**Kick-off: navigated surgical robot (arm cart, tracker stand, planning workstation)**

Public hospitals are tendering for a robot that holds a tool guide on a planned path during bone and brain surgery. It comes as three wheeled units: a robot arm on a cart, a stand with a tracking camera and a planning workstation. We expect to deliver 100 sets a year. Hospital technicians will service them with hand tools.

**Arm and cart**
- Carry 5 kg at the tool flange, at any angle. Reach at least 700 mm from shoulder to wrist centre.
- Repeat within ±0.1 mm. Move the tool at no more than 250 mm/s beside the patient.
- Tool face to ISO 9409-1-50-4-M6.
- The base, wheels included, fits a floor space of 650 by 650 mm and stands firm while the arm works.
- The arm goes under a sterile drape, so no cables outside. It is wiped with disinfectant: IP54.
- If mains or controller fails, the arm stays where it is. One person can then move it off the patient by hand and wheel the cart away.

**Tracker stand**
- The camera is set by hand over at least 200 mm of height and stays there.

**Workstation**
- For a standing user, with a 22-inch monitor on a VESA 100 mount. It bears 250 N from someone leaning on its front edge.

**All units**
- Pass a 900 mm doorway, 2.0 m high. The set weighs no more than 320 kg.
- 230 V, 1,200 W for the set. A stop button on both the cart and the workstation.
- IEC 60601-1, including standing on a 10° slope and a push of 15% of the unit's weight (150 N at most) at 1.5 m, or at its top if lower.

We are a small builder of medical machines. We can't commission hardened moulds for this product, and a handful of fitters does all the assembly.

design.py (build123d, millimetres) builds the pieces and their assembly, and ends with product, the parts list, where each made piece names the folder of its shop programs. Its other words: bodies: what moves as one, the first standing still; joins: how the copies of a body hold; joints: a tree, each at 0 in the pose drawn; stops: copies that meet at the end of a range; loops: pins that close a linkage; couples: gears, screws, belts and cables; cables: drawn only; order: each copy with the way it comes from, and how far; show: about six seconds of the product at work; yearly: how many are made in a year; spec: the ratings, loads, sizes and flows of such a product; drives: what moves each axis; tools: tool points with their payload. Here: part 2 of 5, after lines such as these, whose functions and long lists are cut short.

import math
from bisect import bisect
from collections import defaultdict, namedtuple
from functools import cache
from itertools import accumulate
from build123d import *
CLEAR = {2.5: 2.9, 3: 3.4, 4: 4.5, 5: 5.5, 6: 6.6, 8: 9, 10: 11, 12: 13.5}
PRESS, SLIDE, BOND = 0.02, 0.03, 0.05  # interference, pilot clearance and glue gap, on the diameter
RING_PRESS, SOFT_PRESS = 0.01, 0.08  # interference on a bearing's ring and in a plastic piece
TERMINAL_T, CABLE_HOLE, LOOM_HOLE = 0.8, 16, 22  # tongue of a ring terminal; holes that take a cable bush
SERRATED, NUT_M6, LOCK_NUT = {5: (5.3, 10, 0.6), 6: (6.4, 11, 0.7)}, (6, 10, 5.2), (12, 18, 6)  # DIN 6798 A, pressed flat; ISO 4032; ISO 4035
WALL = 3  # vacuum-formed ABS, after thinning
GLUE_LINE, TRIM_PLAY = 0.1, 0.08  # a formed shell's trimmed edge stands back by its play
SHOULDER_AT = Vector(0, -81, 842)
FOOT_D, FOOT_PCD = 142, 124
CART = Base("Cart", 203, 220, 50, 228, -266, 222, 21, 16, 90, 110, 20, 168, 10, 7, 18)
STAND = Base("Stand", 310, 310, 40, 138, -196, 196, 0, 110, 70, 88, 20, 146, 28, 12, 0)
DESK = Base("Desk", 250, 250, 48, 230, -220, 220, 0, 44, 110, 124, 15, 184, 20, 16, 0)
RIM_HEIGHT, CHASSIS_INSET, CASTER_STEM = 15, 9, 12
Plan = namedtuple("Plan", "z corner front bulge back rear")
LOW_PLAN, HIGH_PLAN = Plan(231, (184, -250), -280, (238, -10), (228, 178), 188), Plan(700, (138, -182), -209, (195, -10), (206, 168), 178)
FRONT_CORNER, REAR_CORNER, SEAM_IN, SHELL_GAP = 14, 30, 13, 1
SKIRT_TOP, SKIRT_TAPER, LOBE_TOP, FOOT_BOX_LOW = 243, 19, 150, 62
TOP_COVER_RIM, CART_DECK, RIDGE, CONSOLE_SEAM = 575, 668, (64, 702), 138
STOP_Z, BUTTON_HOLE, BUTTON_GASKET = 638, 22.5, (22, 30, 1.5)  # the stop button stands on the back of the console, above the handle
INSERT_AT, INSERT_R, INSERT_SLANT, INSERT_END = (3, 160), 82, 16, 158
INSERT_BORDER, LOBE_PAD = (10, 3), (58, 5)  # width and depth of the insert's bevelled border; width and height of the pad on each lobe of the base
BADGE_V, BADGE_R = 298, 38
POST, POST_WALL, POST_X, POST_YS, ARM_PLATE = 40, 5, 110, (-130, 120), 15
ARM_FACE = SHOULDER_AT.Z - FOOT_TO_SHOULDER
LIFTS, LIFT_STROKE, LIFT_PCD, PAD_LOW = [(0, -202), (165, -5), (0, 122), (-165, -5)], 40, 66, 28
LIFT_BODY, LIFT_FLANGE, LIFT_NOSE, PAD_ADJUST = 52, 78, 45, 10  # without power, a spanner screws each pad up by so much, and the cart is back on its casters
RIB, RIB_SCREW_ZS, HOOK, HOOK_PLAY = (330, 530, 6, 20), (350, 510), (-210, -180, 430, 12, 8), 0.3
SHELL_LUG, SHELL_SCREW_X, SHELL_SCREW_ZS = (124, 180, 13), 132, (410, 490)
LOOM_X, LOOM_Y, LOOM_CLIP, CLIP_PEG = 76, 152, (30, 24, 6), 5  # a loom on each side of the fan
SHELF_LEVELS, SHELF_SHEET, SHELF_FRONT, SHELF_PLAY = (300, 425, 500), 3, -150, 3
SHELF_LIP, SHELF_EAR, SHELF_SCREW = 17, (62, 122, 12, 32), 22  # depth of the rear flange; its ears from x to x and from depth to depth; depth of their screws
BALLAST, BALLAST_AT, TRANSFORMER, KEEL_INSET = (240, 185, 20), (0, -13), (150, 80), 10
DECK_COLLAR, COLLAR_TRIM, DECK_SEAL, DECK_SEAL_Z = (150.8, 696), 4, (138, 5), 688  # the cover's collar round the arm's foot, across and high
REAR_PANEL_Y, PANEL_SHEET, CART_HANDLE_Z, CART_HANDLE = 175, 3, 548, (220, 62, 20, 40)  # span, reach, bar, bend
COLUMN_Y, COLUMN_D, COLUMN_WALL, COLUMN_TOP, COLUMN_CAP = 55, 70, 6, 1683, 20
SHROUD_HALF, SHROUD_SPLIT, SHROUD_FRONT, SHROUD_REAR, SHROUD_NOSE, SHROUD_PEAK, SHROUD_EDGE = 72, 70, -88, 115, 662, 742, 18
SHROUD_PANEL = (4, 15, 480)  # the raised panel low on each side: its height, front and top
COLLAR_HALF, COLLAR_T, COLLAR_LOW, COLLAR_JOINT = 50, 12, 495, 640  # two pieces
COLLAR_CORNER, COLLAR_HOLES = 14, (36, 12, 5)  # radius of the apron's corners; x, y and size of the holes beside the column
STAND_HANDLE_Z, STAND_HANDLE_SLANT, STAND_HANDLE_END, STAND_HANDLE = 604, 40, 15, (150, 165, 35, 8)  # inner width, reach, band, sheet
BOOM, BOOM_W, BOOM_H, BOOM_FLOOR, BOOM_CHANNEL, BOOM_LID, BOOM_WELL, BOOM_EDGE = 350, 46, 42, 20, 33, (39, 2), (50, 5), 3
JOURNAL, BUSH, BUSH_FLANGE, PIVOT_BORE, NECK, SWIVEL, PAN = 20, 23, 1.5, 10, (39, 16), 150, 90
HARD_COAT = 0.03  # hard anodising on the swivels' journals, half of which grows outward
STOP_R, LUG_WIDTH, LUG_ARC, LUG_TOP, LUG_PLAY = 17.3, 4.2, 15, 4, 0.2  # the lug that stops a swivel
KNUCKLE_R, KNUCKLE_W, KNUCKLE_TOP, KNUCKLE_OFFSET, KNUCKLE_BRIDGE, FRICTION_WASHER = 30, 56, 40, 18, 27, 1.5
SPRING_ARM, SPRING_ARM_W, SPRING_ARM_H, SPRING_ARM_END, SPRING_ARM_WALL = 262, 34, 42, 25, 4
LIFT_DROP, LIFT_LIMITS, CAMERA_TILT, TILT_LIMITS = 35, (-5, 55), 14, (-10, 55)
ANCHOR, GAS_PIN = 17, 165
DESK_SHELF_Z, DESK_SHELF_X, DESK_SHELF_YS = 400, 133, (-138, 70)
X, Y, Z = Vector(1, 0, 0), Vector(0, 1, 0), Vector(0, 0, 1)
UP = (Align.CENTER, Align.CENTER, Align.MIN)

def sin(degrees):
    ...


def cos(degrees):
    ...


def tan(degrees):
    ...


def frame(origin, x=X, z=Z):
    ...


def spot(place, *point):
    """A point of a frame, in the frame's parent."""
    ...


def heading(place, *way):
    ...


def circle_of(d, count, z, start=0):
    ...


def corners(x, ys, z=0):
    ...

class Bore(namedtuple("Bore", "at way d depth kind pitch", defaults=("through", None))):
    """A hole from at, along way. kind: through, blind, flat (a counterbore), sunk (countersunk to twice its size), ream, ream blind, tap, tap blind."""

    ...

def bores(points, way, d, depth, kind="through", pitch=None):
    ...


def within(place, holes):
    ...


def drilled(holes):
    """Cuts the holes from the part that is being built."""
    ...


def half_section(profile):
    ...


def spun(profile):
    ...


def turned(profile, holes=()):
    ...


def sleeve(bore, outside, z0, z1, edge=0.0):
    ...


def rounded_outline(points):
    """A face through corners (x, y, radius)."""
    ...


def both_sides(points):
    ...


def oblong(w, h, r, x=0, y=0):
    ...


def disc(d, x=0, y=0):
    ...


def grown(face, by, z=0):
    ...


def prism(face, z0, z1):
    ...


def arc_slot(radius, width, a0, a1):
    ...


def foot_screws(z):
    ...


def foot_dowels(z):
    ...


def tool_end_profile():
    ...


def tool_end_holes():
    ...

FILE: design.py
@cache
def make_tool_end():
    return turned(tool_end_profile(), sum(tool_end_holes(), []))


@cache
def make_tool_button():
    return turned([(0, -5), (4, -5), (4, 0), (5, 0), (7, 0.5), (7, 4, 1), (5, 4), (4.5, 5.5), (0, 6)])


@cache
def make_tool_socket():
    return turned([(0, -5), (4, -5), (4, 0), (6, 0), (6, 3), (5, 3), (5, 8, 0.5), (3, 8), (3, 3), (0, 3)])

# ================================================================ formed shells
# A mould is a function of the inset: 0 gives the outside of the shell and WALL its inside. It reaches below the rim, which lies on z = 0.
Shell = namedtuple("Shell", "mould outline windows holes groove", defaults=(None, (), (), None))
SKIRTING, GROOVE_WIDTH, GROOVE_DEPTH = 14, 3, 0.5


def formed(shell):
    with BuildPart() as part:
        add(shell.mould(0))
        if shell.groove:
            add(prism(shell.groove, 0, 300) - shell.mould(GROOVE_DEPTH), mode=Mode.SUBTRACT)
        add(shell.mould(WALL), mode=Mode.SUBTRACT)
        add(prism(shell.outline or oblong(1500, 1500, 0), TRIM_PLAY, 400), mode=Mode.INTERSECT)
        if shell.windows:
            add([prism(window, -1, 400) for window in shell.windows], mode=Mode.SUBTRACT)
        if shell.holes:
            drilled(shell.holes)
    return part.part


def lofted(low, high, edge):
    with BuildPart(mode=Mode.PRIVATE) as body:
        loft([low, high], ruled=True)
        fillet(body.faces().sort_by(Axis.Z)[-1].edges(), edge)
    return body.part


def pan(outline, height, draft, edge, inset):
    side = inset / cos(draft)
    return lofted(grown(outline, SKIRTING * tan(draft) - side, -SKIRTING), grown(outline, -(height - inset) * tan(draft) - side, height - inset), edge - inset)


def convex(planes, edge, inset=0.0):
    """The body behind all planes, with its edges rounded."""
    with BuildPart(mode=Mode.PRIVATE) as body:
        Box(3000, 3000, 3000)
        for plane in planes:
            split(bisect_by=plane.offset(-inset), keep=Keep.BOTTOM)
        if edge:
            fillet(body.edges(), edge - inset)
    return body.part


def facing(point, normal):
    return Plane(Vector(point), z_dir=Vector(normal).normalized())


def dimple(outline, depth, inset, slope=40):
    """A shallow sunk field under z = 0."""
    side, run = inset / sin(slope), 1 / tan(slope)
    return Solid.make_loft([grown(outline, side - (depth + inset) * run, -depth - inset).outer_wire(), grown(outline, side + 3 * run, 3).outer_wire()], True)


def ringed(body, place, r, inset):
    """A round boss with a sunk middle."""
    side, run = inset / sin(40), 1 / tan(40)
    boss = spun([(0, -10), (r + 10 * run - side, -10), (r - (4 - inset) * run - side, 4 - inset), (r - 9 + inset * 0.36, 4 - inset), (r - 12.5 + inset * 0.36, 1 - inset), (0, 1 - inset)])
    return body + place * boss


def bowed(points):
    """A face through corners; an entry of four numbers is a corner and a point on the arc that leads to the next."""
    edges = []
    for here, after in zip(points, points[1:] + points[:1]):
        edges.append(Edge.make_three_point_arc(here[:2], here[2:], after[:2]) if len(here) == 4 else Edge.make_line(here, after[:2]))
    face = Face(Wire(edges))
    return face if face.normal_at().Z > 0 else -face


def arc_stripe(a, via, b):
    with BuildSketch(mode=Mode.PRIVATE) as stripe:
        SlotArc(Edge.make_three_point_arc(a, via, b), GROOVE_WIDTH)
    return stripe.sketch.face()


def folded(points, sheet, width):
    """A strip along y, bent through the corners (x, z, outer radius) of its outer face; it turns toward +z."""
    with BuildLine(mode=Mode.PRIVATE) as outer:
        FilletPolyline([(x, z) for x, z, _ in points], radius=[r for _, _, r in points[1:-1]])
    with BuildPart(mode=Mode.PRIVATE) as strip:
        with BuildSketch(Plane.XZ):
            with BuildLine():
                add(outer.line)
                offset(amount=sheet, side=Side.LEFT)
            make_face()
        extrude(amount=width / 2, both=True)
    return strip.part


def bar_holes(span):
    return bores(corners(span / 2, [0]), Z, 6, 12, "tap blind")


def bent_bar(span, reach, bar, bend):
    """A U of round bar that stands on z = 0, with a thread in each foot."""
    with BuildPart() as handle:
        with BuildLine(Plane.XZ):
            FilletPolyline((-span / 2, 0), (-span / 2, reach), (span / 2, reach), (span / 2, 0), radius=bend)
        with BuildSketch():
            with Locations((-span / 2, 0)):
                Circle(bar / 2)
        sweep()
        drilled(bar_holes(span))
    return handle.part


def plate(outline, thickness, holes=(), windows=()):
    with BuildPart() as part:
        extrude(outline, thickness, dir=Z)
        if windows:
            add([prism(window, -1, thickness + 1) for window in windows], mode=Mode.SUBTRACT)
        if holes:
            drilled(holes)
    return part.part


# ================================================================ wheeled bases
def caster_spots(b, z=0):
    return corners(b.x, (-b.y, b.y), z)


def tray_screws(b, z=0):
    return corners(b.x - 52, (-b.y + 52, b.y - 52), z)


def cover_pillars(b, z=0):
    return {CART: corners(168, (-112, 100), z), STAND: corners(48, (-55, -8), z), DESK: corners(120, (-167, 157), z)}[b]


def rim_level(b):
    return b.low - WALL + RIM_HEIGHT


def cart_deck_outline():
    b = CART
    with BuildSketch(mode=Mode.PRIVATE) as body:
        add(bowed([(-b.side + 20, b.front + 38, 0, b.front + 4), (b.side - 20, b.front + 38, b.side - 4, 0), (b.side - 14, b.rear - 4), (-b.side + 14, b.rear - 4, -b.side + 4, 0)]))
        fillet(body.vertices(), 56)
    return body.sketch.face()


@cache
def base_outline(b):
    """Four round lobes over the casters, run into the body at 45 degrees."""
    half, waist = b.lobe * sin(45), b.side - b.bow / 3
    points, blends = [], []
    for sx, sy in ((1, -1), (1, 1), (-1, 1), (-1, -1)):
        end = b.rear if sy > 0 else -b.front - b.bow
        run = [(b.x - b.y - 2 * half + end, end), (b.x - half, b.y + half), (b.x + half, b.y + half), (b.x + half, b.y - half), (waist, b.y - b.x - 2 * half + waist)]
        root, start, tip, stop, leave = [(sx * x, sy * y) for x, y in run][::-sx * sy]
        crown = {(1, -1): (b.side, 0), (-1, 1): (-b.side, 0), (-1, -1): (0, b.front)}.get((sx, sy), ()) if b.bow else ()
        points += [root, start + tip, stop, leave + crown]
        blends += [root, leave]
    with BuildSketch() as outline:
        add(bowed(points))
        fillet([outline.vertices().sort_by_distance((*at, 0))[0] for at in blends], b.blend)
    return outline.face()


@cache
def frame_opening():
    """Each foot lifts out through it with its flange."""
    with BuildSketch() as opening:
        add(oblong(2 * POST_X + POST + 24, 326, 8, 0, -12))
        with Locations([(x, y) for x, y in LIFTS if y < 0]):
            Circle(LIFT_FLANGE / 2 + 2)
    return opening.face()


def lobe_pad(at):
    with BuildSketch(mode=Mode.PRIVATE) as pad:
        SlotCenterPoint(at - at.normalized() * 15, at, LOBE_PAD[0])
    return pad.sketch.face()


def base_cover(b):
    height = b.deck - rim_level(b)

    def mould(inset):
        if b is not CART:
            return pan(base_outline(b), height, b.draft, b.edge, inset)
        lobes = LOBE_TOP - rim_level(b)
        pads = [Pos(0, 0, lobes) * pan(lobe_pad(at), LOBE_PAD[1], 30, 5, inset) for at in caster_spots(b)]
        return pan(base_outline(b), lobes, 8, 16, inset) + [pan(cart_deck_outline(), height, b.draft, b.edge, inset), *pads]

    window = {CART: frame_opening, STAND: lambda: disc(COLUMN_D + 22, 0, COLUMN_Y), DESK: lambda: oblong(300, 300, 10, 0, -5)}[b]()
    return Shell(mould, None, [window], bores(cover_pillars(b, height), -Z, CLEAR[5], WALL))


def foot_box_outline():
    return rounded_outline(both_sides([(90, -244, 16), (90, -80, 14), (204, -80, 16), (204, 78, 16), (90, 78, 14), (90, 160, 16)]))


def base_tray(b):
    """Drawn upside down."""
    depth = rim_level(b) - FOOT_BOX_LOW

    def mould(inset):
        tray = pan(base_outline(b), RIM_HEIGHT, 5, 6, inset)
        return tray + pan(foot_box_outline(), depth, 4, 8, inset) if b is CART else tray

    windows = [disc(36, at.X, at.Y) for at in caster_spots(b)] + [disc(48, *at) for at in LIFTS] * (b is CART)
    if b is DESK:  # room for screw heads
        windows += [disc(13, -at.X, at.Y) for at in corners(DESK_SHELF_X, DESK_SHELF_YS) + [p for name, at in DESK_UNITS for p in unit_screws(name, at)]]
    return Shell(mould, None, windows, bores(tray_screws(b, RIM_HEIGHT), -Z, CLEAR[5], WALL))


@cache
def make_base_cover(b):
    return formed(base_cover(b))


@cache
def make_base_tray(b):
    return formed(base_tray(b))


def lift_screws(z=0):
    return [Vector(x, y, 0) + at for x, y in LIFTS for at in circle_of(LIFT_PCD, 3, z, 30)]


def ballast_screws(z=0):
    return [Vector(*BALLAST_AT, z), *corners(95, [BALLAST_AT[1] + 50], z)]


def keel_screws(z=0):
    return corners(55, (-150, 45), z)


def stand_ballast_screws(z=0):
    return corners(75, (-130, 130), z)


def socket_screws(z=0):
    return [at + Y * COLUMN_Y for at in circle_of(108, 4, z, 45)]


# Bought units: width, depth, height
UNITS = {"Robot controller": (168, 250, 90), "Arm supply": (124, 225, 41), "Logic supply": (97, 159, 40), "Mains filter": (42, 85, 32), "Contactor": (54, 72, 62),
         "Brake chopper": (44, 110, 42), "Cart battery": (100, 64, 62), "Release supply": (60, 128, 25), "Backup supply": (110, 230, 200), "Computer": (230, 200, 110)}
CART_UNITS = [("Robot controller", 0, (0, -12)), ("Arm supply", 1, (-24, -12)), ("Mains filter", 1, (64, 70)), ("Brake chopper", 1, (64, -50)),
              ("Logic supply", 2, (-36, 8)), ("Cart battery", 2, (-36, -114)), ("Contactor", 2, (56, 50)), ("Release supply", 2, (52, -84))]
DESK_UNITS = [("Backup supply", (-68, -30)), ("Mains filter", (70, 55))]
DESK_TRANSFORMER, COMPUTER_AT = (65, -70), (0, -34)
EARTH_SCREWS = {CART: corners(62, [116]), DESK: corners(105, [108])}  # for the equipotential stud and for protective earth, on bare metal


def unit_screws(name, at=(0, 0), z=0):
    return [Vector(at[0], at[1] + side * (UNITS[name][1] / 2 - 12), z) for side in (-1, 1)]


def chassis_holes(b):
    def tapped(points, m):
        return bores([Vector(p.X, p.Y, b.plate) for p in points], -Z, m, b.plate, "tap")

    holes = tapped(caster_spots(b), CASTER_STEM) + tapped(tray_screws(b) + cover_pillars(b), 5)
    if b is CART:
        return holes + tapped(lift_screws(), 6) + tapped(ballast_screws(), 10) + tapped(keel_screws(), 8) + tapped(EARTH_SCREWS[b], 5)
    if b is STAND:
        return holes + tapped(socket_screws() + stand_ballast_screws(), 8)
    through = bores([p for name, at in DESK_UNITS for p in unit_screws(name, at, b.plate)], -Z, CLEAR[4], b.plate)
    return holes + through + tapped([Vector(*DESK_TRANSFORMER)], 10) + tapped(EARTH_SCREWS[b], 5) + bores(corners(DESK_SHELF_X, DESK_SHELF_YS, b.plate), -Z, CLEAR[6], b.plate)


def chassis_outline(b):
    return grown(base_outline(b), -CHASSIS_INSET), [disc(41, *at) for at in LIFTS] * (b is CART)


@cache
def make_chassis(b):
    outline, windows = chassis_outline(b)
    return plate(outline, b.plate, chassis_holes(b), windows)


# ---------------------------------------------------------------- casters; z = 0 is the underside of the chassis, the wheels trail toward +y
def caster_axle(b):
    return Vector(0, 0.24 * b.wheel, b.wheel / 2 - b.low)


@cache
def make_caster_stem():
    return turned([(0, -34), (8, -34), (8, -31), (6, -31), (6, -7), (15, -7), (15, 0, 1), (CASTER_STEM / 2, 0), (CASTER_STEM / 2, 12, 1), (0, 12)])


@cache
def make_caster_hood(b):
    axle, r = caster_axle(b), b.wheel / 2
    with BuildPart() as hood:
        with Locations(frame(axle, Y, X)):
            Cylinder(r - 5, 0.26 * b.wheel - 1)
        with Locations((0, 0, -40)):
            Cylinder(0.13 * b.wheel + 2.5, 32.9, align=UP)
        with Locations(frame(axle + Y * 0.72 * r + Z * (r - 4), X, Vector(0, -0.2, 1))):  # brake pedal
            Box(0.26 * b.wheel - 1, 0.9 * r, 5)
        with Locations(frame(axle + Y * 0.45 * r + Z * 0.75 * r)):
            Box(8, 8, 0.3 * r)
        add(spun([(0, -34.1), (8.1, -34.1), (8.1, -30.9), (6.03, -30.9), (6.03, 0), (0, 0)]), mode=Mode.SUBTRACT)
        with Locations(frame(axle, Y, X)):
            Hole(5.03)
    return hood.part


@cache
def make_caster_wheels(b):
    """Both wheels on their axle, along z."""
    r, inner, outer = b.wheel / 2, 0.13 * b.wheel + 3, 0.31 * b.wheel + 3
    half = [(5, inner - 3.4), (9, inner - 3.4), (9, inner), (r - 3, inner), (r - 0.5, inner + 2), (r, inner + 4), (r, outer - 5), (r - 1, outer - 2.5), (r - 4, outer - 0.8), (r - 7, outer - 0.8), (r - 8, outer), (0, outer + 1.5)]
    return turned([(a, -z) for a, z in half[::-1]] + half)


# ================================================================ arm cart
def plan_at(z):
    t = (z - LOW_PLAN.z) / (HIGH_PLAN.z - LOW_PLAN.z)
    mix = lambda a, b: tuple(u + (v - u) * t for u, v in zip(a, b)) if isinstance(a, tuple) else a + (b - a) * t
    return Plan(*(mix(a, b) for a, b in zip(LOW_PLAN, HIGH_PLAN)))


def cabinet_plan(z, inset, taper=0.0):
    p = plan_at(z)
    (cx, cy), (sx, sy), (bx, by) = p.corner, p.bulge, p.back
    with BuildSketch(mode=Mode.PRIVATE) as plan:
        add(grown(bowed([(-cx, cy, 0, p.front), (cx, cy, sx, sy), (bx, by, 0, p.rear), (-bx, by, -sx, sy)]), -inset - taper))
        fillet(plan.vertices().sort_by(Axis.Y)[:2], FRONT_CORNER - inset)
        fillet(plan.vertices().sort_by(Axis.Y)[-2:], REAR_CORNER - inset)
    return plan.sketch.face()


@cache
def cabinet(inset):
    return Solid.make_loft([cabinet_plan(z, 1.005 * inset).moved(Pos(0, 0, z)).outer_wire() for z in (190, 730)], True)


LINING = WALL + GLUE_LINE  # the dark pieces lie just inside the white ones


def on_cabinet(origin, way, inset=0.0):
    """The frame where a line from inside leaves the cabinet."""
    point, normal = max(cabinet(inset).find_intersection_points(Axis(origin, way)), key=lambda hit: hit[0].dot(Vector(way)))
    return Plane(point, z_dir=normal).location


def seam(z):
    return plan_at(z).corner[0] - SEAM_IN


def side_frame(side):
    a, b = LOW_PLAN.z, HIGH_PLAN.z
    return frame((side * seam(a), 0, a), Y * side, (side * (b - a), 0, seam(a) - seam(b)))


@cache
def front_frame():
    """Its plane cuts a land on both edges of the front shell."""
    a, b = (Vector(0, on_cabinet((seam(z) - SHELL_GAP, 0, z), -Y, WALL / 2).position.Y, z) for z in (LOW_PLAN.z, TOP_COVER_RIM))
    return frame(a, X, X.cross(b - a))


def flipped(face, side):
    return face if side > 0 else face.mirror(Plane.YZ)


def insert_window(border=0, end=INSERT_END, corner=8):
    u, v = INSERT_AT
    with BuildSketch(mode=Mode.PRIVATE) as window:
        SlotCenterPoint((u + 150 * cos(INSERT_SLANT), v + 150 * sin(INSERT_SLANT)), INSERT_AT, 2 * (INSERT_R - border))
        add(oblong(2 * (end - border), 900, 0), mode=Mode.INTERSECT)
        fillet(window.vertices().group_by(Axis.X)[-1], corner)
    return window.sketch.face()


def side_shell(side):
    outline = bowed([(-275, 1, -10, -6), (195, -3), (195, 348), (53, 405, -70, 380), (-215, 369), (-275, 369)])
    return Shell(lambda inset: side_frame(side).inverse() * cabinet(inset), flipped(outline, side), [flipped(insert_window(), side)], (), flipped(arc_stripe((-196, 291), (-135, 314), (-66, 350)), side))


@cache
def make_side_shell(side):
    return formed(side_shell(side))


def side_insert(side):
    """A bevelled border runs round its sunk field."""
    place, (border, depth) = side_frame(side), INSERT_BORDER
    boss = on_cabinet(spot(place, side * INSERT_AT[0], INSERT_AT[1], 0), heading(place, 0, 0, 1), LINING + depth)
    field, level = flipped(insert_window(border, INSERT_END - border, 20), side), (place.inverse() * boss).position.Z

    def mould(inset):
        bevel = Solid.make_loft([grown(field, inset / cos(45) + z, level + z).outer_wire() for z in (-18, 14)], True)
        face = cabinet(LINING + inset) - (place * bevel - cabinet(LINING + depth + inset))
        return place.inverse() * ringed(face, boss, 60, inset)

    return Shell(mould, oblong(258, 234, 0, side * 37, 183))


@cache
def make_side_insert(side):
    return formed(side_insert(side))


def vent_holes():
    """Eight staggered rows that follow the arch, with the largest holes lowest."""
    holes = []
    for row in range(8):
        for k in range(-12 + row % 2, 13, 2):
            x = k * (9.6 - 0.06 * row)
            holes.append(Bore(Vector(x, 47 + 8.6 * row - (x / 112) ** 2 * (28 - 3.6 * row), 60), -Z, (8, 6, 5, 4)[row // 2], 60))
    return holes


def front_shell():
    place, low, high = front_frame(), seam(LOW_PLAN.z) - SHELL_GAP, seam(600) - SHELL_GAP
    badge = on_cabinet(spot(place, 0, BADGE_V, 0), heading(place, 0, 0, 1))
    outline = bowed([(-low, 0), (-122, -2, 0, 34), (122, -2), (low, 0), (high, 373, 0, 369), (-high, 373)])
    return Shell(lambda inset: place.inverse() * ringed(cabinet(inset), badge, BADGE_R, inset), outline, (), vent_holes(), arc_stripe((-134, 284), (0, 246), (134, 284)))


@cache
def make_front_shell():
    return formed(front_shell())


ARCH_FRAME = frame((0, -235, SKIRT_TOP + 0.5), X, -Y)


def arch_panel():
    return Shell(lambda inset: ARCH_FRAME.inverse() * cabinet(LINING + inset), oblong(270, 34, 0, 0, 17))


@cache
def make_arch_panel():
    return formed(arch_panel())


def skirt():
    """Drawn upside down."""
    height = SKIRT_TOP - CART.deck
    slope = SKIRT_TAPER / height

    def mould(inset):
        low, high = (cabinet_plan(SKIRT_TOP, 1.03 * inset, LINING + 0.3 + z * slope).moved(Pos(0, 0, z)) for z in (-SKIRTING, height - inset))
        return lofted(low, high, 8 - inset)

    return Shell(mould, None, [frame_opening()], bores(cover_pillars(CART, height), -Z, CLEAR[5], WALL))


@cache
def make_skirt():
    return formed(skirt())


def stop_frame():
    return on_cabinet((0, 0, STOP_Z), Y, LINING)


def top_cover():
    deck = rounded_outline([(-400, 400, 0), (400, 400, 0), (400, RIDGE[1] - 92, 0), (*RIDGE, 25), (-45, CART_DECK, 150), (-400, CART_DECK, 0)])
    across, top = DECK_COLLAR[0], DECK_COLLAR[1] + COLLAR_TRIM

    def mould(inset):
        with BuildPart(mode=Mode.PRIVATE) as hood:
            add(cabinet(LINING + inset))
            add(Plane.YZ.location * prism(grown(deck, -inset), -300, 300), mode=Mode.INTERSECT)
            fillet([e for e in hood.edges() if e.bounding_box().min.Z > 600 and e.geom_type != GeomType.LINE and abs(e.center().Y - RIDGE[0]) + abs(e.center().X) > 100], 6.5 - inset)
            add(Pos(0, 0, CART_DECK) * pan(disc(across + 2 * (top - CART_DECK) * tan(2), 0, SHOULDER_AT.Y), top - CART_DECK, 2, 3.5, inset))
            fillet([e for e in hood.edges(Select.NEW) if e.bounding_box().max.Z < top - 10], 5 + inset)
        return hood.part.moved(Pos(0, 0, -TOP_COVER_RIM))

    holes = [Bore(Vector(side * 215, 146, 60), X * -side, 7, 25) for side in (-1, 1)]
    holes += within(Pos(0, 0, -TOP_COVER_RIM) * stop_frame(), bores([(0, 0, 0.5)], -Z, BUTTON_HOLE, WALL + 1))
    return Shell(mould, None, [disc(FOOT_D + 3.5, 0, SHOULDER_AT.Y)], holes, arc_stripe((-184, CONSOLE_SEAM - 6), (0, CONSOLE_SEAM), (184, CONSOLE_SEAM - 6)))


@cache
def make_top_cover():
    across, top = DECK_COLLAR
    with BuildPart() as cover:
        add(formed(top_cover()))
        with Locations((0, SHOULDER_AT.Y, top - TOP_COVER_RIM)):
            Cylinder(across / 2 + 2, 2 * COLLAR_TRIM, align=UP, mode=Mode.SUBTRACT)
    return cover.part


# ---------------------------------------------------------------- frame and fittings of the cart
POST_LENGTH = ARM_FACE - ARM_PLATE - CART.low - CART.plate
PANEL_PILLAR_ZS, HARNESS_HOLE = (257, 375, 522), 40
BLOCK_D, BLOCK_HEIGHT = 22, CART_DECK - WALL - ARM_FACE


def shelf_screw_zs():
    return [z - SHELF_SCREW for z in SHELF_LEVELS]


def shelf_peg_zs():
    return [z - SHELF_SHEET - 3 for z in SHELF_LEVELS]


def post_holes():
    """One post serves in all four places: both side walls have the holes for the shelves' pegs and the front shell's ribs."""
    floor = CART.low + CART.plate
    pegs = [hole for side in (-1, 1) for hole in bores([(side * POST / 2, 0, z - floor) for z in shelf_peg_zs()], X * -side, 6 - PRESS, POST_WALL, "ream")]
    ribs = [Bore(Vector(side * POST / 2, 0, z - floor), X * -side, 5, POST_WALL, "tap") for side in (-1, 1) for z in RIB_SCREW_ZS]
    return pegs + ribs + bores([(0, POST / 2, z - floor) for z in (*PANEL_PILLAR_ZS, *shelf_screw_zs())], -Y, 5, POST_WALL, "tap")


def box_tube(w, h, wall, length, holes):
    with BuildPart() as tube:
        with BuildSketch():
            RectangleRounded(w, h, wall + 1)
            RectangleRounded(w - 2 * wall, h - 2 * wall, 1, mode=Mode.SUBTRACT)
        extrude(amount=length)
        drilled(holes)
    return tube.part


@cache
def make_frame_post():
    return box_tube(POST, POST, POST_WALL, POST_LENGTH, post_holes())


def cover_blocks(z):
    return corners(112, [-86], z) + corners(62, [-152], z)


def arm_plate_outline():
    return oblong(2 * POST_X + POST + 12, 314, 10, 0, -11), [disc(HARNESS_HOLE, 0, SHOULDER_AT.Y), oblong(130, 100, 20, 0, 62)]


def arm_plate_holes():
    centre = Vector(0, SHOULDER_AT.Y, 0)
    return (bores([p + centre for p in foot_screws(ARM_PLATE)], -Z, CLEAR[8], ARM_PLATE) + bores([p + centre for p in foot_dowels(ARM_PLATE)], -Z, 6 - PRESS, ARM_PLATE, "ream")
            + bores(cover_blocks(ARM_PLATE), -Z, CLEAR[5], ARM_PLATE))


@cache
def make_arm_plate():
    outline, windows = arm_plate_outline()
    return plate(outline, ARM_PLATE, arm_plate_holes(), windows)


def cover_block_holes():
    return bores([(0, 0, 0)], Z, 5, 16, "tap blind")


@cache
def make_cover_block():
    return turned(sleeve(0, BLOCK_D, 0, BLOCK_HEIGHT), cover_block_holes())


def rib_screws(side):
    return [Vector(side * (POST_X + POST / 2 + RIB[2]), POST_YS[0], z) for z in RIB_SCREW_ZS]


def fit_to_shell(side, points, way):
    """Trims the part that is being built to the inside of the shells, by a facet opposite each point, and gives it its hand."""
    for point in points:
        split(bisect_by=Plane(on_cabinet(point, way, LINING + SLIDE)), keep=Keep.BOTTOM)
    if side < 0:
        mirror(about=Plane.YZ, mode=Mode.REPLACE)


@cache
def make_front_rib(side):
    """Its foot is bonded to the front shell, and its web is screwed to the side of a front post."""
    (low, high, thick, foot), (y0, y1, sill, height, barb) = RIB, HOOK
    behind = [(on_cabinet((POST_X + POST / 2, 0, z), -Y, LINING).position.Y + thick, z) for z in (low, high)]
    front, back = round(behind[0][0]) - thick, POST_YS[0] + 12
    outside = Plane.YZ.offset(POST_X + POST / 2 + thick)
    with BuildPart() as rib:
        with BuildSketch(outside):
            Polygon((front, low), (back, low), (back, high), (front, high), align=None)
            with Locations(((y0 + y1) / 2, sill - HOOK_PLAY)):
                Rectangle(y1 - y0 + 4, height + barb + 3, align=(Align.CENTER, Align.MIN), mode=Mode.SUBTRACT)
        extrude(amount=-thick)
        chamfer(rib.edges().filter_by(Axis.Z).group_by(Axis.Y)[-1].sort_by(Axis.X)[0], 1)
        with BuildSketch(outside):
            Polygon((front, low), *behind, (front, high), align=None)
        extrude(amount=-foot)
        drilled(bores(rib_screws(1), -X, CLEAR[5], thick))
        fit_to_shell(side, [(outside.origin.X - foot * i / 4, 0, low + (high - low) * k / 6) for i in (1, 3) for k in (1, 3, 5)], -Y)
    return rib.part


@cache
def make_shell_hook(side):
    """Bonded in a side shell's front corner. It goes through the rib's window and drops behind it."""
    y0, y1, sill, height, barb = HOOK
    catch, root, top = POST_X + POST / 2 - HOOK_PLAY, round(seam(sill)) + 3, sill + height
    with BuildPart() as hook:
        with BuildSketch(Plane.XZ.offset(-y1)):
            Polygon((catch - 7, top), (catch - 7, sill - barb), (catch - 2, sill - barb), (catch, sill - barb / 2), (catch, sill), (root, sill), (root, top), align=None)
            with Locations((root, sill + height / 2)):
                Rectangle(24, 60, align=(Align.MIN, Align.CENTER))
        extrude(amount=y1 - y0)
        fit_to_shell(side, [(0, y0 + (y1 - y0) * k / 4, z) for k in (1, 3) for z in (sill - height, top + height)], X)
    return hook.part


@cache
def make_shell_lug(side):
    """Bonded behind a side shell's rear edge. The rear panel is screwed to it, and keeps the shell down on its hook."""
    (inner, outer, depth), low, high = SHELL_LUG, SHELL_SCREW_ZS[0] - 15, SHELL_SCREW_ZS[1] + 15
    y, step = REAR_PANEL_Y, round(seam(low))
    with BuildPart() as lug:
        with BuildSketch(Plane.XY.offset(low)):
            Polygon((inner, y), (inner, y - depth), (outer, y - depth), (outer, y + WALL), (step, y + WALL), (step, y), align=None)
        extrude(amount=high - low)
        drilled(bores([(SHELL_SCREW_X, y, z) for z in SHELL_SCREW_ZS], -Y, 5, 10))
        fit_to_shell(side, [((step + outer) / 2, 0, z) for z in SHELL_SCREW_ZS], Y)
    return lug.part


def ballast_outline():
    return oblong(*BALLAST[:2], 10, *BALLAST_AT)


def ballast_holes():
    return bores(ballast_screws(BALLAST[2]), -Z, CLEAR[10], BALLAST[2])


@cache
def make_ballast():
    return plate(ballast_outline(), BALLAST[2], ballast_holes())


def keel_outline():
    """The ballast in the foot box, forked round each foot."""
    with BuildSketch() as outline:
        add(grown(foot_box_outline(), -KEEL_INSET))
        for x, y in LIFTS:
            out = Vector(x, 0).normalized() if x else Vector(0, y).normalized()
            SlotCenterPoint(Vector(x, y) + out * 30, (x, y), 44, mode=Mode.SUBTRACT)
    return outline.face()


def keel_holes():
    return bores(keel_screws(), Z, CLEAR[8], BALLAST[2], "sunk")


@cache
def make_keel():
    return plate(keel_outline(), BALLAST[2], keel_holes())


POST_BACK = POST_YS[1] + POST / 2


def shelf_frame(z):
    return frame((0, 0, z), Y, -Z)


def shelf_strip():
    """A shelf slides in from the rear onto two pegs, and its ears are screwed to the backs of the rear posts. Drawn upside down: corners, sheet, width."""
    back = POST_BACK + SHELF_SHEET
    return [(SHELF_FRONT, 0, 0), (back, 0, 2 * SHELF_SHEET), (back, SHELF_LIP, 0)], SHELF_SHEET, 2 * (POST_X - SHELF_PLAY) - POST

def shelf_holes():
    ears = bores(corners(POST_X, [POST_BACK + SHELF_SHEET], -SHELF_SCREW), -Y, CLEAR[6], SHELF_SHEET)  # wide, for the welded frame's scatter
    clips = bores(corners(LOOM_X, [POST_BACK + SHELF_SHEET], -SHELF_SCREW), -Y, CLIP_PEG, SHELF_SHEET)
    return within(shelf_frame(0).inverse(), ears + clips + bores([p for name, _, at in CART_UNITS for p in unit_screws(name, at)], -Z, CLEAR[4], SHELF_SHEET))


@cache
def make_shelf():
    x0, x1, top, low = SHELF_EAR
    with BuildPart() as shelf:
        add(folded(*shelf_strip()))
        with Locations([(POST_BACK + SHELF_SHEET / 2, side * (x0 + x1) / 2, top) for side in (-1, 1)]):
            Box(SHELF_SHEET, x1 - x0, low - top, align=UP)
        drilled(shelf_holes())
    return shelf.part


# On a rear panel, seen from behind: x to the right, z up
REAR_FRAME = frame((0, REAR_PANEL_Y, 0), -X, Y)
FAN_AT, FAN_PITCH, INLET_AT, RELEASE_AT, LINK_AT, PEDAL_AT, EARTH_AT = (0, 420), 105, (-55, 292), (0, 515), (15, 292), (45, 292), (72, 292)
FULL_RELEASE_AT = (-36, 515)  # the first release button opens the base's brake alone, and this one adds the others
INLET_CUT, INLET_PITCH, SOCKET_HOLE, FAN_GUARD, EARTH_STUD = (29, 48), 40, 16.2, 1.5, 18
# Each kind of lead fits only its own M12 socket (IEC 61076-2): coding, poles, angles of the keys
SOCKETS = {"Panel socket": ("Y", 8, (30, 150, 270)), "Tracker socket": ("X", 8, (45, 135, 225, 315)), "Pedal socket": ("A", 4, (45,))}


def fan_screws(at, z):
    return [p + Vector(*at) for p in circle_of(FAN_PITCH * math.sqrt(2), 4, z, 45)]


def inlet_screws(at, z):
    return [p + Vector(*at) for p in corners(INLET_PITCH / 2, [0], z)]


def grille(at):
    return [oblong(2 * math.sqrt(56 ** 2 - y * y), 5, 2.49, at[0], at[1] + y) for y in range(-45, 46, 10)]


def rear_panel_outline():
    low, high = SKIRT_TOP + 2, TOP_COVER_RIM - 1
    outline = rounded_outline(both_sides([(seam(low) - 2, low, 4), (seam(high) - 2, high, 4)]))
    return outline, grille(FAN_AT) + [oblong(*INLET_CUT, 2, *INLET_AT), disc(BUTTON_HOLE, *RELEASE_AT), disc(BUTTON_HOLE, *FULL_RELEASE_AT), disc(SOCKET_HOLE, *LINK_AT), disc(SOCKET_HOLE, *PEDAL_AT)]


def rear_panel_holes():
    t = PANEL_SHEET
    return (bores(corners(POST_X, PANEL_PILLAR_ZS, t), -Z, CLEAR[5], t) + bores(corners(CART_HANDLE[0] / 2, [CART_HANDLE_Z], t), -Z, CLEAR[6], t)
            + bores(fan_screws(FAN_AT, t) + corners(SHELL_SCREW_X, SHELL_SCREW_ZS, t), -Z, CLEAR[4], t) + bores(inlet_screws(INLET_AT, t), -Z, 3, t, "tap") + bores([(*EARTH_AT, t)], -Z, 6.2, t))


@cache
def make_rear_panel():
    outline, windows = rear_panel_outline()
    return plate(outline, PANEL_SHEET, rear_panel_holes(), windows)


@cache
def make_cart_handle():
    return bent_bar(*CART_HANDLE)


# ---------------------------------------------------------------- bought units
@cache
def make_unit(name):
    w, d, h = UNITS[name]
    with BuildPart() as unit:
        Box(w, d, h, align=UP)
        chamfer(unit.edges().filter_by(Axis.Y).group_by(Axis.Z)[-1], 2)
        with Locations((0, d / 2, 0.7 * h)):  # step for the terminals
            Box(w - 12, 24, h, align=UP, mode=Mode.SUBTRACT)
        if w > 60:
            with Locations((0, -0.12 * d, h)), GridLocations(w / 7, 0, 6, 1):  # vents
                Box(w / 18, d / 2, 3, mode=Mode.SUBTRACT)
        drilled(bores(unit_screws(name), Z, 4, 10, "tap"))
    return unit.part


@cache
def make_transformer():
    d, h = TRANSFORMER
    return turned([(5.5, 0), (d / 2, 0, 8), (d / 2, h - 2, 10), (45, h - 2), (45, h), (5.5, h)])


LIFT_CASE, PISTON_Z = 150, 70


@cache
def make_lift_case():
    """z = 0 is the top of the chassis."""
    body, flange, stop = LIFT_BODY / 2, LIFT_FLANGE / 2, PISTON_Z - LIFT_STROKE
    profile = [(14.03, -LIFT_NOSE), (20, -LIFT_NOSE, 1), (20, 0), (flange, 0), (flange, 8), (body, 8), (body, LIFT_CASE, 3), (0, LIFT_CASE), (0, PISTON_Z + 10), (18.1, PISTON_Z + 10), (18.1, stop), (14.03, stop)]
    with BuildPart() as case:
        revolve(half_section(profile), Axis.Z)
        with BuildSketch():
            RegularPolygon(body + 1, 3, major_radius=False, rotation=30)
        extrude(amount=LIFT_CASE, both=True, mode=Mode.INTERSECT)
        drilled(bores(circle_of(LIFT_PCD, 3, 8, 30), -Z, CLEAR[6], 8))
    return case.part


ROD_END, PAD_GRIP = -LIFT_NOSE - 1, 15
ROD_THREAD, PAD_NECK = PAD_GRIP + PAD_ADJUST + 2, ROD_END - LOCK_NUT[2] - PAD_ADJUST


@cache
def make_lift_rod():
    return turned([(6, ROD_END), (14, ROD_END), (14, PISTON_Z), (18, PISTON_Z), (18, PISTON_Z + 10), (0, PISTON_Z + 10), (0, ROD_END + ROD_THREAD), (6, ROD_END + ROD_THREAD)])


@cache
def make_foot_pad():
    low, top = (z - CART.low - CART.plate for z in (PAD_LOW, FOOT_BOX_LOW))
    with BuildPart() as pad:
        revolve(half_section([(0, low), (21, low, 2), (21, top, 1), (6, top), (6, ROD_END + PAD_GRIP), (0, ROD_END + PAD_GRIP)]), Axis.Z)
        with BuildSketch(Plane.XY.offset(top)):
            RegularPolygon(LOCK_NUT[1] / 2, 6, major_radius=False)
        extrude(amount=PAD_NECK - top)
    return pad.part


@cache
def make_loom_clip():
    """It stands on z = 0, and its peg is pushed into a hole below. The leads go in through the slit in its top."""
    wide, high, thick = LOOM_CLIP
    with BuildPart() as clip:
        with BuildSketch(Plane.XZ):
            with Locations((0, high / 2)):
                RectangleRounded(wide, high, 3)
                RectangleRounded(wide - 3, high - 3, 1.5, mode=Mode.SUBTRACT)
            with Locations((0, high)):
                Rectangle(1, 4, mode=Mode.SUBTRACT)
        extrude(amount=thick / 2, both=True)
        with Locations((0, 0, -5)):
            Cylinder((CLIP_PEG + SOFT_PRESS) / 2, 5, align=UP)
    return clip.part


@cache
def make_fan_guard():
    with BuildPart() as guard:
        with BuildSketch():
            for r in range(59, 10, -6):
                Circle(r)
                Circle(r - FAN_GUARD, mode=Mode.SUBTRACT)
            with PolarLocations(0, 2, 45, 180):
                Rectangle(FAN_PITCH * math.sqrt(2), 2 * FAN_GUARD)
            with Locations(fan_screws((0, 0), 0)):
                Circle(4.5)
                Circle(CLEAR[4] / 2, mode=Mode.SUBTRACT)
        extrude(amount=FAN_GUARD)
    return guard.part


@cache
def make_fan():
    with BuildPart() as fan:
        extrude(oblong(120, 120, 7), 25)
        Hole(58)
        Cylinder(22, 25, align=UP)
        with PolarLocations(40, 7):
            with Locations(Location((0, 0, 12.5), (35, 0, 0))):
                Box(39, 28, 1.5)
        drilled(bores(fan_screws((0, 0), 0), Z, CLEAR[4], 25))
    return fan.part


@cache
def make_inlet():
    with BuildPart() as inlet:
        extrude(oblong(INLET_PITCH + 9, INLET_CUT[1] + 8, 4), 3)
        extrude(oblong(INLET_CUT[0] - 1, INLET_CUT[1] - 1, 3), -28)
        add(prism(rounded_outline(both_sides([(12, -21, 1), (12, -9, 1), (7, -4, 1)])), -13, 4), mode=Mode.SUBTRACT)  # IEC 60320 C14
        add(prism(oblong(19, 12, 1, 0, 14), 3, 6))  # rocker
        drilled(bores(inlet_screws((0, 0), 3), -Z, CLEAR[3], 3))
    return inlet.part


@cache
def make_panel_socket(name):
    with BuildPart() as socket_:
        revolve(half_section([(0, -22), (8, -22), (8, 0), (10.5, 0), (10.5, 3), (6, 3), (6, 13, 0.5), (4.2, 13), (4.2, 4), (0, 4)]), Axis.Z)
        with Locations([Location((0, 0, 4), (0, 0, angle)) for angle in SOCKETS[name][2]]):  # the insert's keys, without its contacts
            Box(5, 0.8, 8, align=(Align.MIN, Align.CENTER, Align.MIN))
    return socket_.part


@cache
def make_stop_button():
    return turned([(0, -42), (11, -42), (11, 0), (15, 0), (15, 8), (10, 8), (10, 18), (20, 18), (20, 25), (16, 30), (0, 32)])


@cache
def make_release_button():
    return turned([(0, -26), (11, -26), (11, 0), (15, 0), (15, 12, 1), (12, 12), (12, 8), (0, 8)])


@cache
def make_power_button():
    return turned([(0, -26), (11, -26), (11, 0), (12.5, 0), (12.5, 2, 1), (9, 2), (9, 1.5), (0, 1.5)])


@cache
def make_earth_stud():
    return turned([(0, -EARTH_STUD), (3, -EARTH_STUD), (3, 0), (7, 0), (7, 3), (3, 3), (3, 18, 1), (0, 18)])

# ================================================================ tracker stand
SOCKET_LOW = STAND.low + STAND.plate
COLUMN_SCREW_ZS, COLUMN_EXIT_Z, STAND_LINK_AT = (180, 235), 490, (-43, 535)
SERVICE_COVER, SERVICE_Z, SERVICE_LAP, SERVICE_SCREW_ZS = (96, 360), 335, 8, (275, 470)  # on the back of the shroud
SPACER_D, SPACER_LENGTH = 16, (STAND_HANDLE[0] - COLUMN_D) / 2
# Two plates fill the base up to its cover: inset and thickness. With the boom out and the wheels turned inward, the tipping line lies 233 from the centre of mass, where a push at 1.5 m asks 225
STAND_BALLAST, STAND_TOP_BALLAST = (21, 20), (28, 12)
HANDLE_ZS = (STAND_HANDLE_Z - 11, STAND_HANDLE_Z + 11)


def stand_ballast(layer):
    """Outline, windows, thickness and holes."""
    inset, thick = layer
    holes = bores(stand_ballast_screws(thick), -Z, CLEAR[8], thick, "sunk" if layer is STAND_TOP_BALLAST else "through")
    return grown(base_outline(STAND), -inset), [rounded_outline(both_sides([(66, -68, 10), (66, COLUMN_Y + 66, 60)]))], thick, holes


@cache
def make_stand_ballast(layer):
    outline, windows, thick, holes = stand_ballast(layer)
    return plate(outline, thick, holes, windows)


def column_socket_profile():
    r = COLUMN_D / 2 + 0.2
    return [(r, 0, 0.5), (63, 0, 0.5), (63, 12, 0.5), (r + 8, 12), (r + 8, 150, 1), (r, 150, 1)]


def column_socket_holes():
    clamps = [Bore(Vector(0, COLUMN_D / 2 + 8.2, z - SOCKET_LOW), -Y, CLEAR[6], 9) for z in COLUMN_SCREW_ZS]
    return bores([p - Y * COLUMN_Y for p in socket_screws()], Z, CLEAR[8], 12) + clamps


@cache
def make_column_socket():
    return turned(column_socket_profile(), column_socket_holes())


def column_holes():
    r, deep = COLUMN_D / 2, COLUMN_WALL + 0.5
    holes = bores([(0, r, z - SOCKET_LOW) for z in COLUMN_SCREW_ZS], -Y, 6, deep, "tap") + [Bore(Vector(0, -r, COLUMN_EXIT_Z - SOCKET_LOW), Y, CABLE_HOLE, deep + 1)]
    holes += bores([(0, r, z - SOCKET_LOW) for z in SERVICE_SCREW_ZS], -Y, 5, deep, "tap")
    return holes + [Bore(Vector(side * r, 0, z - SOCKET_LOW), X * -side, 6, deep, "tap") for side in (-1, 1) for z in HANDLE_ZS]


@cache
def make_column():
    return turned(sleeve(COLUMN_D - 2 * COLUMN_WALL, COLUMN_D, 0, COLUMN_TOP - SOCKET_LOW), column_holes())


# ---------------------------------------------------------------- shroud, collar and handle
def shroud_frame(front):
    return frame((0, SHROUD_SPLIT, 0), X if front else -X, -Y if front else Y)


def shroud_planes(front):
    way, peak = (-1 if front else 1), (0, SHROUD_SPLIT, SHROUD_PEAK)
    sides = [facing((side * SHROUD_HALF, SHROUD_SPLIT, 0), (side, way * tan(1.5), 0)) for side in (-1, 1)]
    if front:
        ends = [facing((0, SHROUD_FRONT, STAND.deck), (0, -1, tan(0.9))), facing(peak, (0, SHROUD_NOSE - SHROUD_PEAK, SHROUD_SPLIT - SHROUD_FRONT - 8))]
    else:
        ends = [facing((0, SHROUD_REAR, 0), Y), facing(peak, (0, 0.3, 1))]
    return sides + ends + [facing((0, SHROUD_SPLIT, STAND.deck - 30), (0, way * 0.1, -1)), facing((0, SHROUD_SPLIT - way * 50, 0), Y * -way)]


def shroud_panel_planes(front):
    way, (rise, start, top) = (-1 if front else 1), SHROUD_PANEL
    sides = [plane.offset(rise) for plane in shroud_planes(front)[:2]]
    ends = [facing((0, start if front else SHROUD_REAR - 1, 0), Y * way), facing((0, SHROUD_SPLIT, top), (0, -0.8 if front else 0.3, 1))]
    return sides + ends + [plane.offset(-1) for plane in shroud_planes(front)[4:]]


def shroud(front):
    place = shroud_frame(front)

    def mould(inset):
        body = convex(shroud_planes(front), SHROUD_EDGE, inset) + convex(shroud_panel_planes(front), SHROUD_EDGE, inset)
        if front:  # finger scoop under the collar
            scoop = frame((0, SHROUD_FRONT + 5.3, COLLAR_LOW - 8), X, (0, -1, tan(0.9)))
            body -= scoop * dimple(oblong(88, 56, 18), 6, inset)
        return place.inverse() * body

    windows = [oblong(COLUMN_D + 6, 200, 8, 0, (705 if front else 728) + 100)]
    if front:
        holes = [Bore(Vector(side * (SHROUD_HALF + 1), z, SHROUD_SPLIT - COLUMN_Y), X * -side, SPACER_D + 1, 6) for side in (-1, 1) for z in HANDLE_ZS]
    else:
        holes = [Bore(Vector(*STAND_LINK_AT, SHROUD_REAR - SHROUD_SPLIT), -Z, 16.5, WALL)]
        windows.append(oblong(*(size - 2 * SERVICE_LAP for size in SERVICE_COVER), 8, 0, SERVICE_Z))
    return Shell(mould, oblong(200, 700, 0, 0, STAND.deck + 2 * TRIM_PLAY + 350), windows, holes)


@cache
def make_shroud(front):
    return formed(shroud(front))


def service_cover_outline():
    return oblong(*SERVICE_COVER, 12, 0, SERVICE_Z)


def service_cover_holes():
    return bores([(0, z, WALL) for z in SERVICE_SCREW_ZS], -Z, CLEAR[5], WALL)


@cache
def make_service_cover():
    return plate(service_cover_outline(), WALL, service_cover_holes())


@cache
def collar():
    """The dark saddle over the shroud's top and front."""
    front, rear = shroud_planes(True), shroud_planes(False)
    outside = [plane.offset(COLLAR_T) for plane in (front[2], front[3], rear[3])] + [facing((0, SHROUD_REAR - 2, 0), Y)]
    with BuildPart() as saddle:
        add(convex(outside + [facing((side * COLLAR_HALF, 0, 0), X * side) for side in (-1, 1)] + [facing((0, 0, COLLAR_LOW), -Z)], 0))
        fillet([e for e in saddle.edges().filter_by(Axis.X) if e.center().Z > COLLAR_JOINT and e.center().Y < SHROUD_REAR - 5], 28)
        fillet([e for e in saddle.edges() if abs(abs(e.center().X) - COLLAR_HALF) < 0.01 and e.center().Z > COLLAR_LOW + 1 and e.center().Y < SHROUD_REAR - 5], 9)
        with Locations((0, COLUMN_Y, SHROUD_PEAK - 20)):
            Cylinder(COLUMN_D / 2 + 8, 32, align=UP)
        with BuildSketch(Plane.YZ):
            add(shroud_side_view())
        extrude(amount=COLLAR_HALF + 1, both=True, mode=Mode.SUBTRACT)
        with Locations((0, COLUMN_Y, SHROUD_PEAK)):
            Cylinder(COLUMN_D / 2 + 0.5, 200, mode=Mode.SUBTRACT)
        with BuildSketch(Plane.YZ):  # finger room over the scoop
            with Locations((SHROUD_FRONT + 4, COLLAR_LOW)):
                Polygon((0, -1), (6, -1), (6, 40), (0, 20), align=None)
        extrude(amount=COLLAR_HALF - 2.5, both=True, mode=Mode.SUBTRACT)
        with BuildSketch(Plane.XZ):
            with Locations((0, COLLAR_LOW)):
                RectangleRounded(2 * COLLAR_HALF + 1, SHROUD_PEAK, COLLAR_CORNER, align=(Align.CENTER, Align.MIN))
        extrude(amount=2 * SHROUD_REAR, both=True, mode=Mode.INTERSECT)
        x, y, d = COLLAR_HOLES
        drilled(bores([outside[1].intersect(Axis(p, Z)) for p in corners(x, [y])], -outside[1].z_dir, d, COLLAR_T / 2))
    return saddle.part


def shroud_side_view():
    nose = (SHROUD_FRONT + (SHROUD_NOSE - STAND.deck) * tan(0.9), SHROUD_NOSE + 0.05, SHROUD_EDGE)
    tail = (SHROUD_REAR + 20, SHROUD_PEAK - 0.3 * (SHROUD_REAR + 20 - SHROUD_SPLIT), 0)
    return grown(rounded_outline([(SHROUD_FRONT, STAND.deck, 0), (tail[0], STAND.deck, 0), tail, (SHROUD_SPLIT, SHROUD_PEAK, 0), nose]), 2 * TRIM_PLAY)


@cache
def make_collar(top):
    with BuildPart() as piece:
        add(collar())
        split(bisect_by=Plane.XY.offset(COLLAR_JOINT), keep=Keep.TOP if top else Keep.BOTTOM)
    return piece.part


def handle_spacer_holes():
    return bores([(0, 0, 0)], Z, CLEAR[6], SPACER_LENGTH + 1)


@cache
def make_handle_spacer():
    """It stands on the handle, and its top is hollowed to sit on the column."""
    with BuildPart() as spacer:
        Cylinder(SPACER_D / 2, SPACER_LENGTH + 1, align=UP)
        with Locations(frame((0, 0, SPACER_LENGTH + COLUMN_D / 2), X, Y)):
            Cylinder(COLUMN_D / 2, 2 * SPACER_D, mode=Mode.SUBTRACT)
        drilled(handle_spacer_holes())
    return spacer.part


def stand_handle_strip():
    inner, reach, band, sheet = STAND_HANDLE
    half, tip = inner / 2 + sheet, reach + band / 2
    return [(-half, tip, 0), (-half, 0, 4 * sheet), (half, 0, 4 * sheet), (half, tip, 0)], sheet, band


def stand_handle_frame():
    legs = Vector(0, -cos(STAND_HANDLE_SLANT), -sin(STAND_HANDLE_SLANT))
    return frame(Vector(0, COLUMN_Y, STAND_HANDLE_Z) - legs * (STAND_HANDLE[1] - 6), X, legs)


def stand_handle_holes():
    half = STAND_HANDLE[0] / 2 + STAND_HANDLE[3]
    return within(stand_handle_frame().inverse(), [Bore(Vector(side * half, COLUMN_Y, z), X * -side, CLEAR[6], STAND_HANDLE[3]) for side in (-1, 1) for z in HANDLE_ZS])


@cache
def make_stand_handle():
    inner, reach, band, sheet = STAND_HANDLE
    with BuildPart() as handle:
        add(folded(*stand_handle_strip()))
        fillet(handle.edges().filter_by(Axis.X).group_by(Axis.Z)[-1], STAND_HANDLE_END)
        drilled(stand_handle_holes())
    return handle.part


# ---------------------------------------------------------------- swivels; z = 0 is the face of the piece that holds the bush, with the journal pointing into it
JOURNAL_TURNED = JOURNAL - 2 * SLIDE - HARD_COAT
CLIP_Z = BOOM_FLOOR + 1.2
CLIP_GROOVE, CLIP_T, CLIP_LUG, CLIP_BACK, CLIP_GAP = (JOURNAL - 1, 1.3), 1.2, 4, 2.6, 3.6  # DIN 471


def journal(shoulder):
    r, (root, width) = JOURNAL_TURNED / 2, CLIP_GROOVE
    return [(NECK[0] / 2, shoulder), (r, shoulder), (r, CLIP_Z), (root / 2, CLIP_Z), (root / 2, CLIP_Z + width), (r, CLIP_Z + width), (r, CLIP_Z + width + 2, 0.5), (PIVOT_BORE / 2, CLIP_Z + width + 2, 0.5)]


def stop_lug():
    return arc_slot(STOP_R, LUG_WIDTH, -LUG_ARC, LUG_ARC)


def stop_groove(travel):
    end = travel + LUG_ARC - math.degrees(LUG_PLAY / STOP_R)
    return arc_slot(STOP_R, LUG_WIDTH + 2 * LUG_PLAY, -end, end)


def lugged(profile, holes=()):
    """A turned journal with the stop lug standing on its shoulder."""
    with BuildPart() as part:
        revolve(half_section(profile), Axis.Z)
        add(prism(stop_lug(), -BUSH_FLANGE, LUG_TOP))
        if holes:
            drilled(holes)
    return part.part


def column_cap_profile(shoulder=-BUSH_FLANGE):
    r, low, plug = COLUMN_D / 2, -BUSH_FLANGE - COLUMN_CAP, COLUMN_D / 2 - COLUMN_WALL - 0.15
    dome = [(r, low + 5), (r - 1, low + 8), (r - 3, low + 8), (r - 3.5, low + 11), (r - 6, low + 15), (r - 11, low + 18.5), (NECK[0] / 2, low + 19.5)]
    return [(PIVOT_BORE / 2, low - 30, 0.5), (plug, low - 30, 1), (plug, low), (r, low), *dome, *journal(shoulder)]


@cache
def make_column_cap():
    return lugged(column_cap_profile())


NECK_STUB, NECK_PIN = KNUCKLE_TOP - KNUCKLE_BRIDGE - 1, 5  # the cross pin carries what hangs on the neck


def neck_profile(shoulder=-BUSH_FLANGE):
    low = -BUSH_FLANGE - NECK[1]
    return [(PIVOT_BORE / 2, low - NECK_STUB, 0.5), (JOURNAL / 2 + PRESS, low - NECK_STUB, 0.5), (JOURNAL / 2 + PRESS, low), (NECK[0] / 2, low, 0.5), *journal(shoulder)]


def neck_holes():
    return bores([(JOURNAL / 2 + PRESS, 0, -BUSH_FLANGE - NECK[1] - NECK_STUB / 2)], -X, NECK_PIN, JOURNAL + 2 * PRESS, "ream")


@cache
def make_neck():
    return lugged(neck_profile(), neck_holes())


@cache
def make_swivel_bush():
    r = JOURNAL / 2
    return turned([(r, -BUSH_FLANGE), (15, -BUSH_FLANGE), (15, 0), (BUSH / 2 + PRESS, 0), (BUSH / 2 + PRESS, BOOM_FLOOR, 0.4), (r, BOOM_FLOOR)])


@cache
def make_circlip():
    inner, across = CLIP_GROOVE[0] / 2, CLIP_GAP / 2 + CLIP_LUG / 2
    with BuildPart() as clip:
        with BuildSketch() as flat:
            with Locations((0, 0.2 * CLIP_BACK)):
                Circle(inner + 0.8 * CLIP_BACK)
            with Locations((-across, -0.6 * inner), (across, -0.6 * inner)):
                Rectangle(CLIP_LUG, inner + CLIP_LUG, align=(Align.CENTER, Align.MAX))
            Circle(inner + CLIP_LUG, mode=Mode.INTERSECT)
            Circle(inner, mode=Mode.SUBTRACT)
            Rectangle(CLIP_GAP, inner + 2 * CLIP_LUG, align=(Align.CENTER, Align.MAX), mode=Mode.SUBTRACT)
            fillet(flat.vertices(), 0.15 * CLIP_BACK)
            with Locations([(side * across, -math.sqrt((inner + CLIP_LUG / 2) ** 2 - across ** 2)) for side in (-1, 1)]):
                Circle(1, mode=Mode.SUBTRACT)
        extrude(amount=CLIP_T)
    return clip.part


def boom_outline(width, start=0):
    with BuildSketch(mode=Mode.PRIVATE) as outline:
        SlotCenterPoint((BOOM / 2, 0), (start, 0), width)
    return outline.face()


def boom_holes():
    return bores([(0, 0, BOOM_FLOOR), (BOOM, 0, BOOM_FLOOR)], -Z, BUSH, BOOM_FLOOR, "ream")


@cache
def make_boom():
    with BuildPart() as boom:
        extrude(boom_outline(BOOM_W), BOOM_H)
        fillet(boom.edges().filter_by(Axis.Z, reverse=True), BOOM_EDGE)
        for width, start, floor in ((BOOM_LID[0], 0, BOOM_H - BOOM_LID[1]), (BOOM_CHANNEL, 0, BOOM_FLOOR), (BOOM_CHANNEL - 6, *BOOM_WELL)):
            add(prism(boom_outline(width, start), floor, BOOM_H), mode=Mode.SUBTRACT)
        add([Pos(x, 0, 0) * prism(stop_groove(SWIVEL), 0, LUG_TOP + 0.5) for x in (0, BOOM)], mode=Mode.SUBTRACT)
        drilled(boom_holes())
    return boom.part


def boom_lid_outline():
    return boom_outline(BOOM_LID[0] - 0.6)


@cache
def make_boom_lid():
    return plate(boom_lid_outline(), BOOM_LID[1])


# ---------------------------------------------------------------- knuckles and spring arm; z is the axis of the pivot
FORK_PLAY, PRESSURE_PAD, PAD_PLAY, DISC_SPRING, PIVOT_BUSH = 0.4, (28, 22, 2.5), 0.2, 1, (10, 32)  # a disc spring is 1.25 high when free
FORK, SPRING_ARM_NOTCHES, KNUCKLE_EDGE = SPRING_ARM_W + 2 * FRICTION_WASHER + FORK_PLAY, (-10, SPRING_ARM + 10), 1.2
KNUCKLE_BACK = KNUCKLE_OFFSET + NECK[0] / 2 + 1.5
PIVOT_HEAD, CAP_RECESS = 5, (16, 1)  # height of the pivot screw's head, and the room in the cap into which it backs off


def knuckle_holes():
    """For the neck, and for the screw's thread, the stop pin and the neck's cross pin."""
    half, cheek = KNUCKLE_W / 2, (KNUCKLE_W - FORK + FORK_PLAY) / 2
    return ([Bore(Vector(KNUCKLE_OFFSET, KNUCKLE_TOP, 0), -Y, JOURNAL, KNUCKLE_TOP - KNUCKLE_BRIDGE, "ream")],
            [Bore(Vector(0, 0, -half), Z, 8, cheek, "tap"), Bore(Vector(0, -ANCHOR, half), -Z, 6 - PRESS, KNUCKLE_W, "ream"),
             Bore(Vector(KNUCKLE_BACK, KNUCKLE_TOP - NECK_STUB / 2, 0), -X, NECK_PIN - PRESS, KNUCKLE_BACK - KNUCKLE_OFFSET - JOURNAL / 2 + 0.5, "ream")])


def knuckle_outline():
    """The round boss, run out on two tangents to the flat under the neck."""
    r, back, front = KNUCKLE_R, KNUCKLE_BACK, KNUCKLE_OFFSET - NECK[0] / 2 - 3
    low, high = (r * cos(-25), r * sin(-25)), (r * cos(135), r * sin(135))
    with BuildSketch(mode=Mode.PRIVATE) as outline:
        add(bowed([high + (0, -r), low, (back, low[1] + (back - low[0]) / tan(25)), (back, KNUCKLE_TOP), (min(front, high[0] + KNUCKLE_TOP - high[1]), KNUCKLE_TOP)]))
        fillet(outline.vertices().group_by(Axis.X)[-1].sort_by(Axis.Y)[0], 20)
        fillet(outline.vertices().group_by(Axis.Y)[-1], 1.5)
    return outline.face()


def pad_outline(play=0.0):
    return oblong(PRESSURE_PAD[0] - play, PRESSURE_PAD[1] - play, 6.5)


def pad_holes():
    return bores([(0, 0, PRESSURE_PAD[2])], -Z, 8.2, PRESSURE_PAD[2])


@cache
def make_pressure_pad():
    """It slides in a window of one cheek, and can't turn there."""
    return plate(pad_outline(PAD_PLAY), PRESSURE_PAD[2], pad_holes())


@cache
def make_disc_spring():
    """DIN 2093 A16"""
    return turned([(4.1, 0), (8, DISC_SPRING - 0.9), (8, DISC_SPRING), (4.1, 0.9)])


@cache
def make_knuckle():
    with BuildPart() as knuckle:
        add(prism(knuckle_outline(), -KNUCKLE_W / 2, KNUCKLE_W / 2))
        chamfer(knuckle.edges().filter_by(Axis.Z, reverse=True), KNUCKLE_EDGE)
        with Locations((0, KNUCKLE_BRIDGE, FORK_PLAY / 2)):
            Box(120, 80, FORK, align=(Align.CENTER, Align.MAX, Align.CENTER), mode=Mode.SUBTRACT)
        add(prism(pad_outline(), 0, KNUCKLE_W / 2), mode=Mode.SUBTRACT)
        drilled(sum(knuckle_holes(), []))
    return knuckle.part


@cache
def make_knuckle_cap():
    key = 3.25  # the hole through which a key sets the friction
    across, deep = CAP_RECESS
    return turned([(key, deep), (across / 2, deep), (across / 2, 0), (25, 0), (25, 1), (23.5, 2.2), (19, 3), (key, 3)])


def spring_arm_slots():
    """The stop pins run in these. The arm lies along +x with its open side toward -y."""
    lift, tilt = arc_slot(ANCHOR, 6.2, -90 + LIFT_LIMITS[0] + 0.34, -90 + LIFT_LIMITS[1] - 0.34), arc_slot(ANCHOR, 6.2, 90 + TILT_LIMITS[0] + 0.34, 90 + TILT_LIMITS[1] - 0.34)
    return [lift, tilt.moved(Pos(SPRING_ARM, 0, 0))]


def spring_arm_holes():
    half = SPRING_ARM_W / 2
    return bores([(0, 0, half), (SPRING_ARM, 0, half)], -Z, PIVOT_BUSH[0], SPRING_ARM_W, "ream") + bores([(GAS_PIN, 0, half)], -Z, 6 - PRESS, SPRING_ARM_W, "ream")
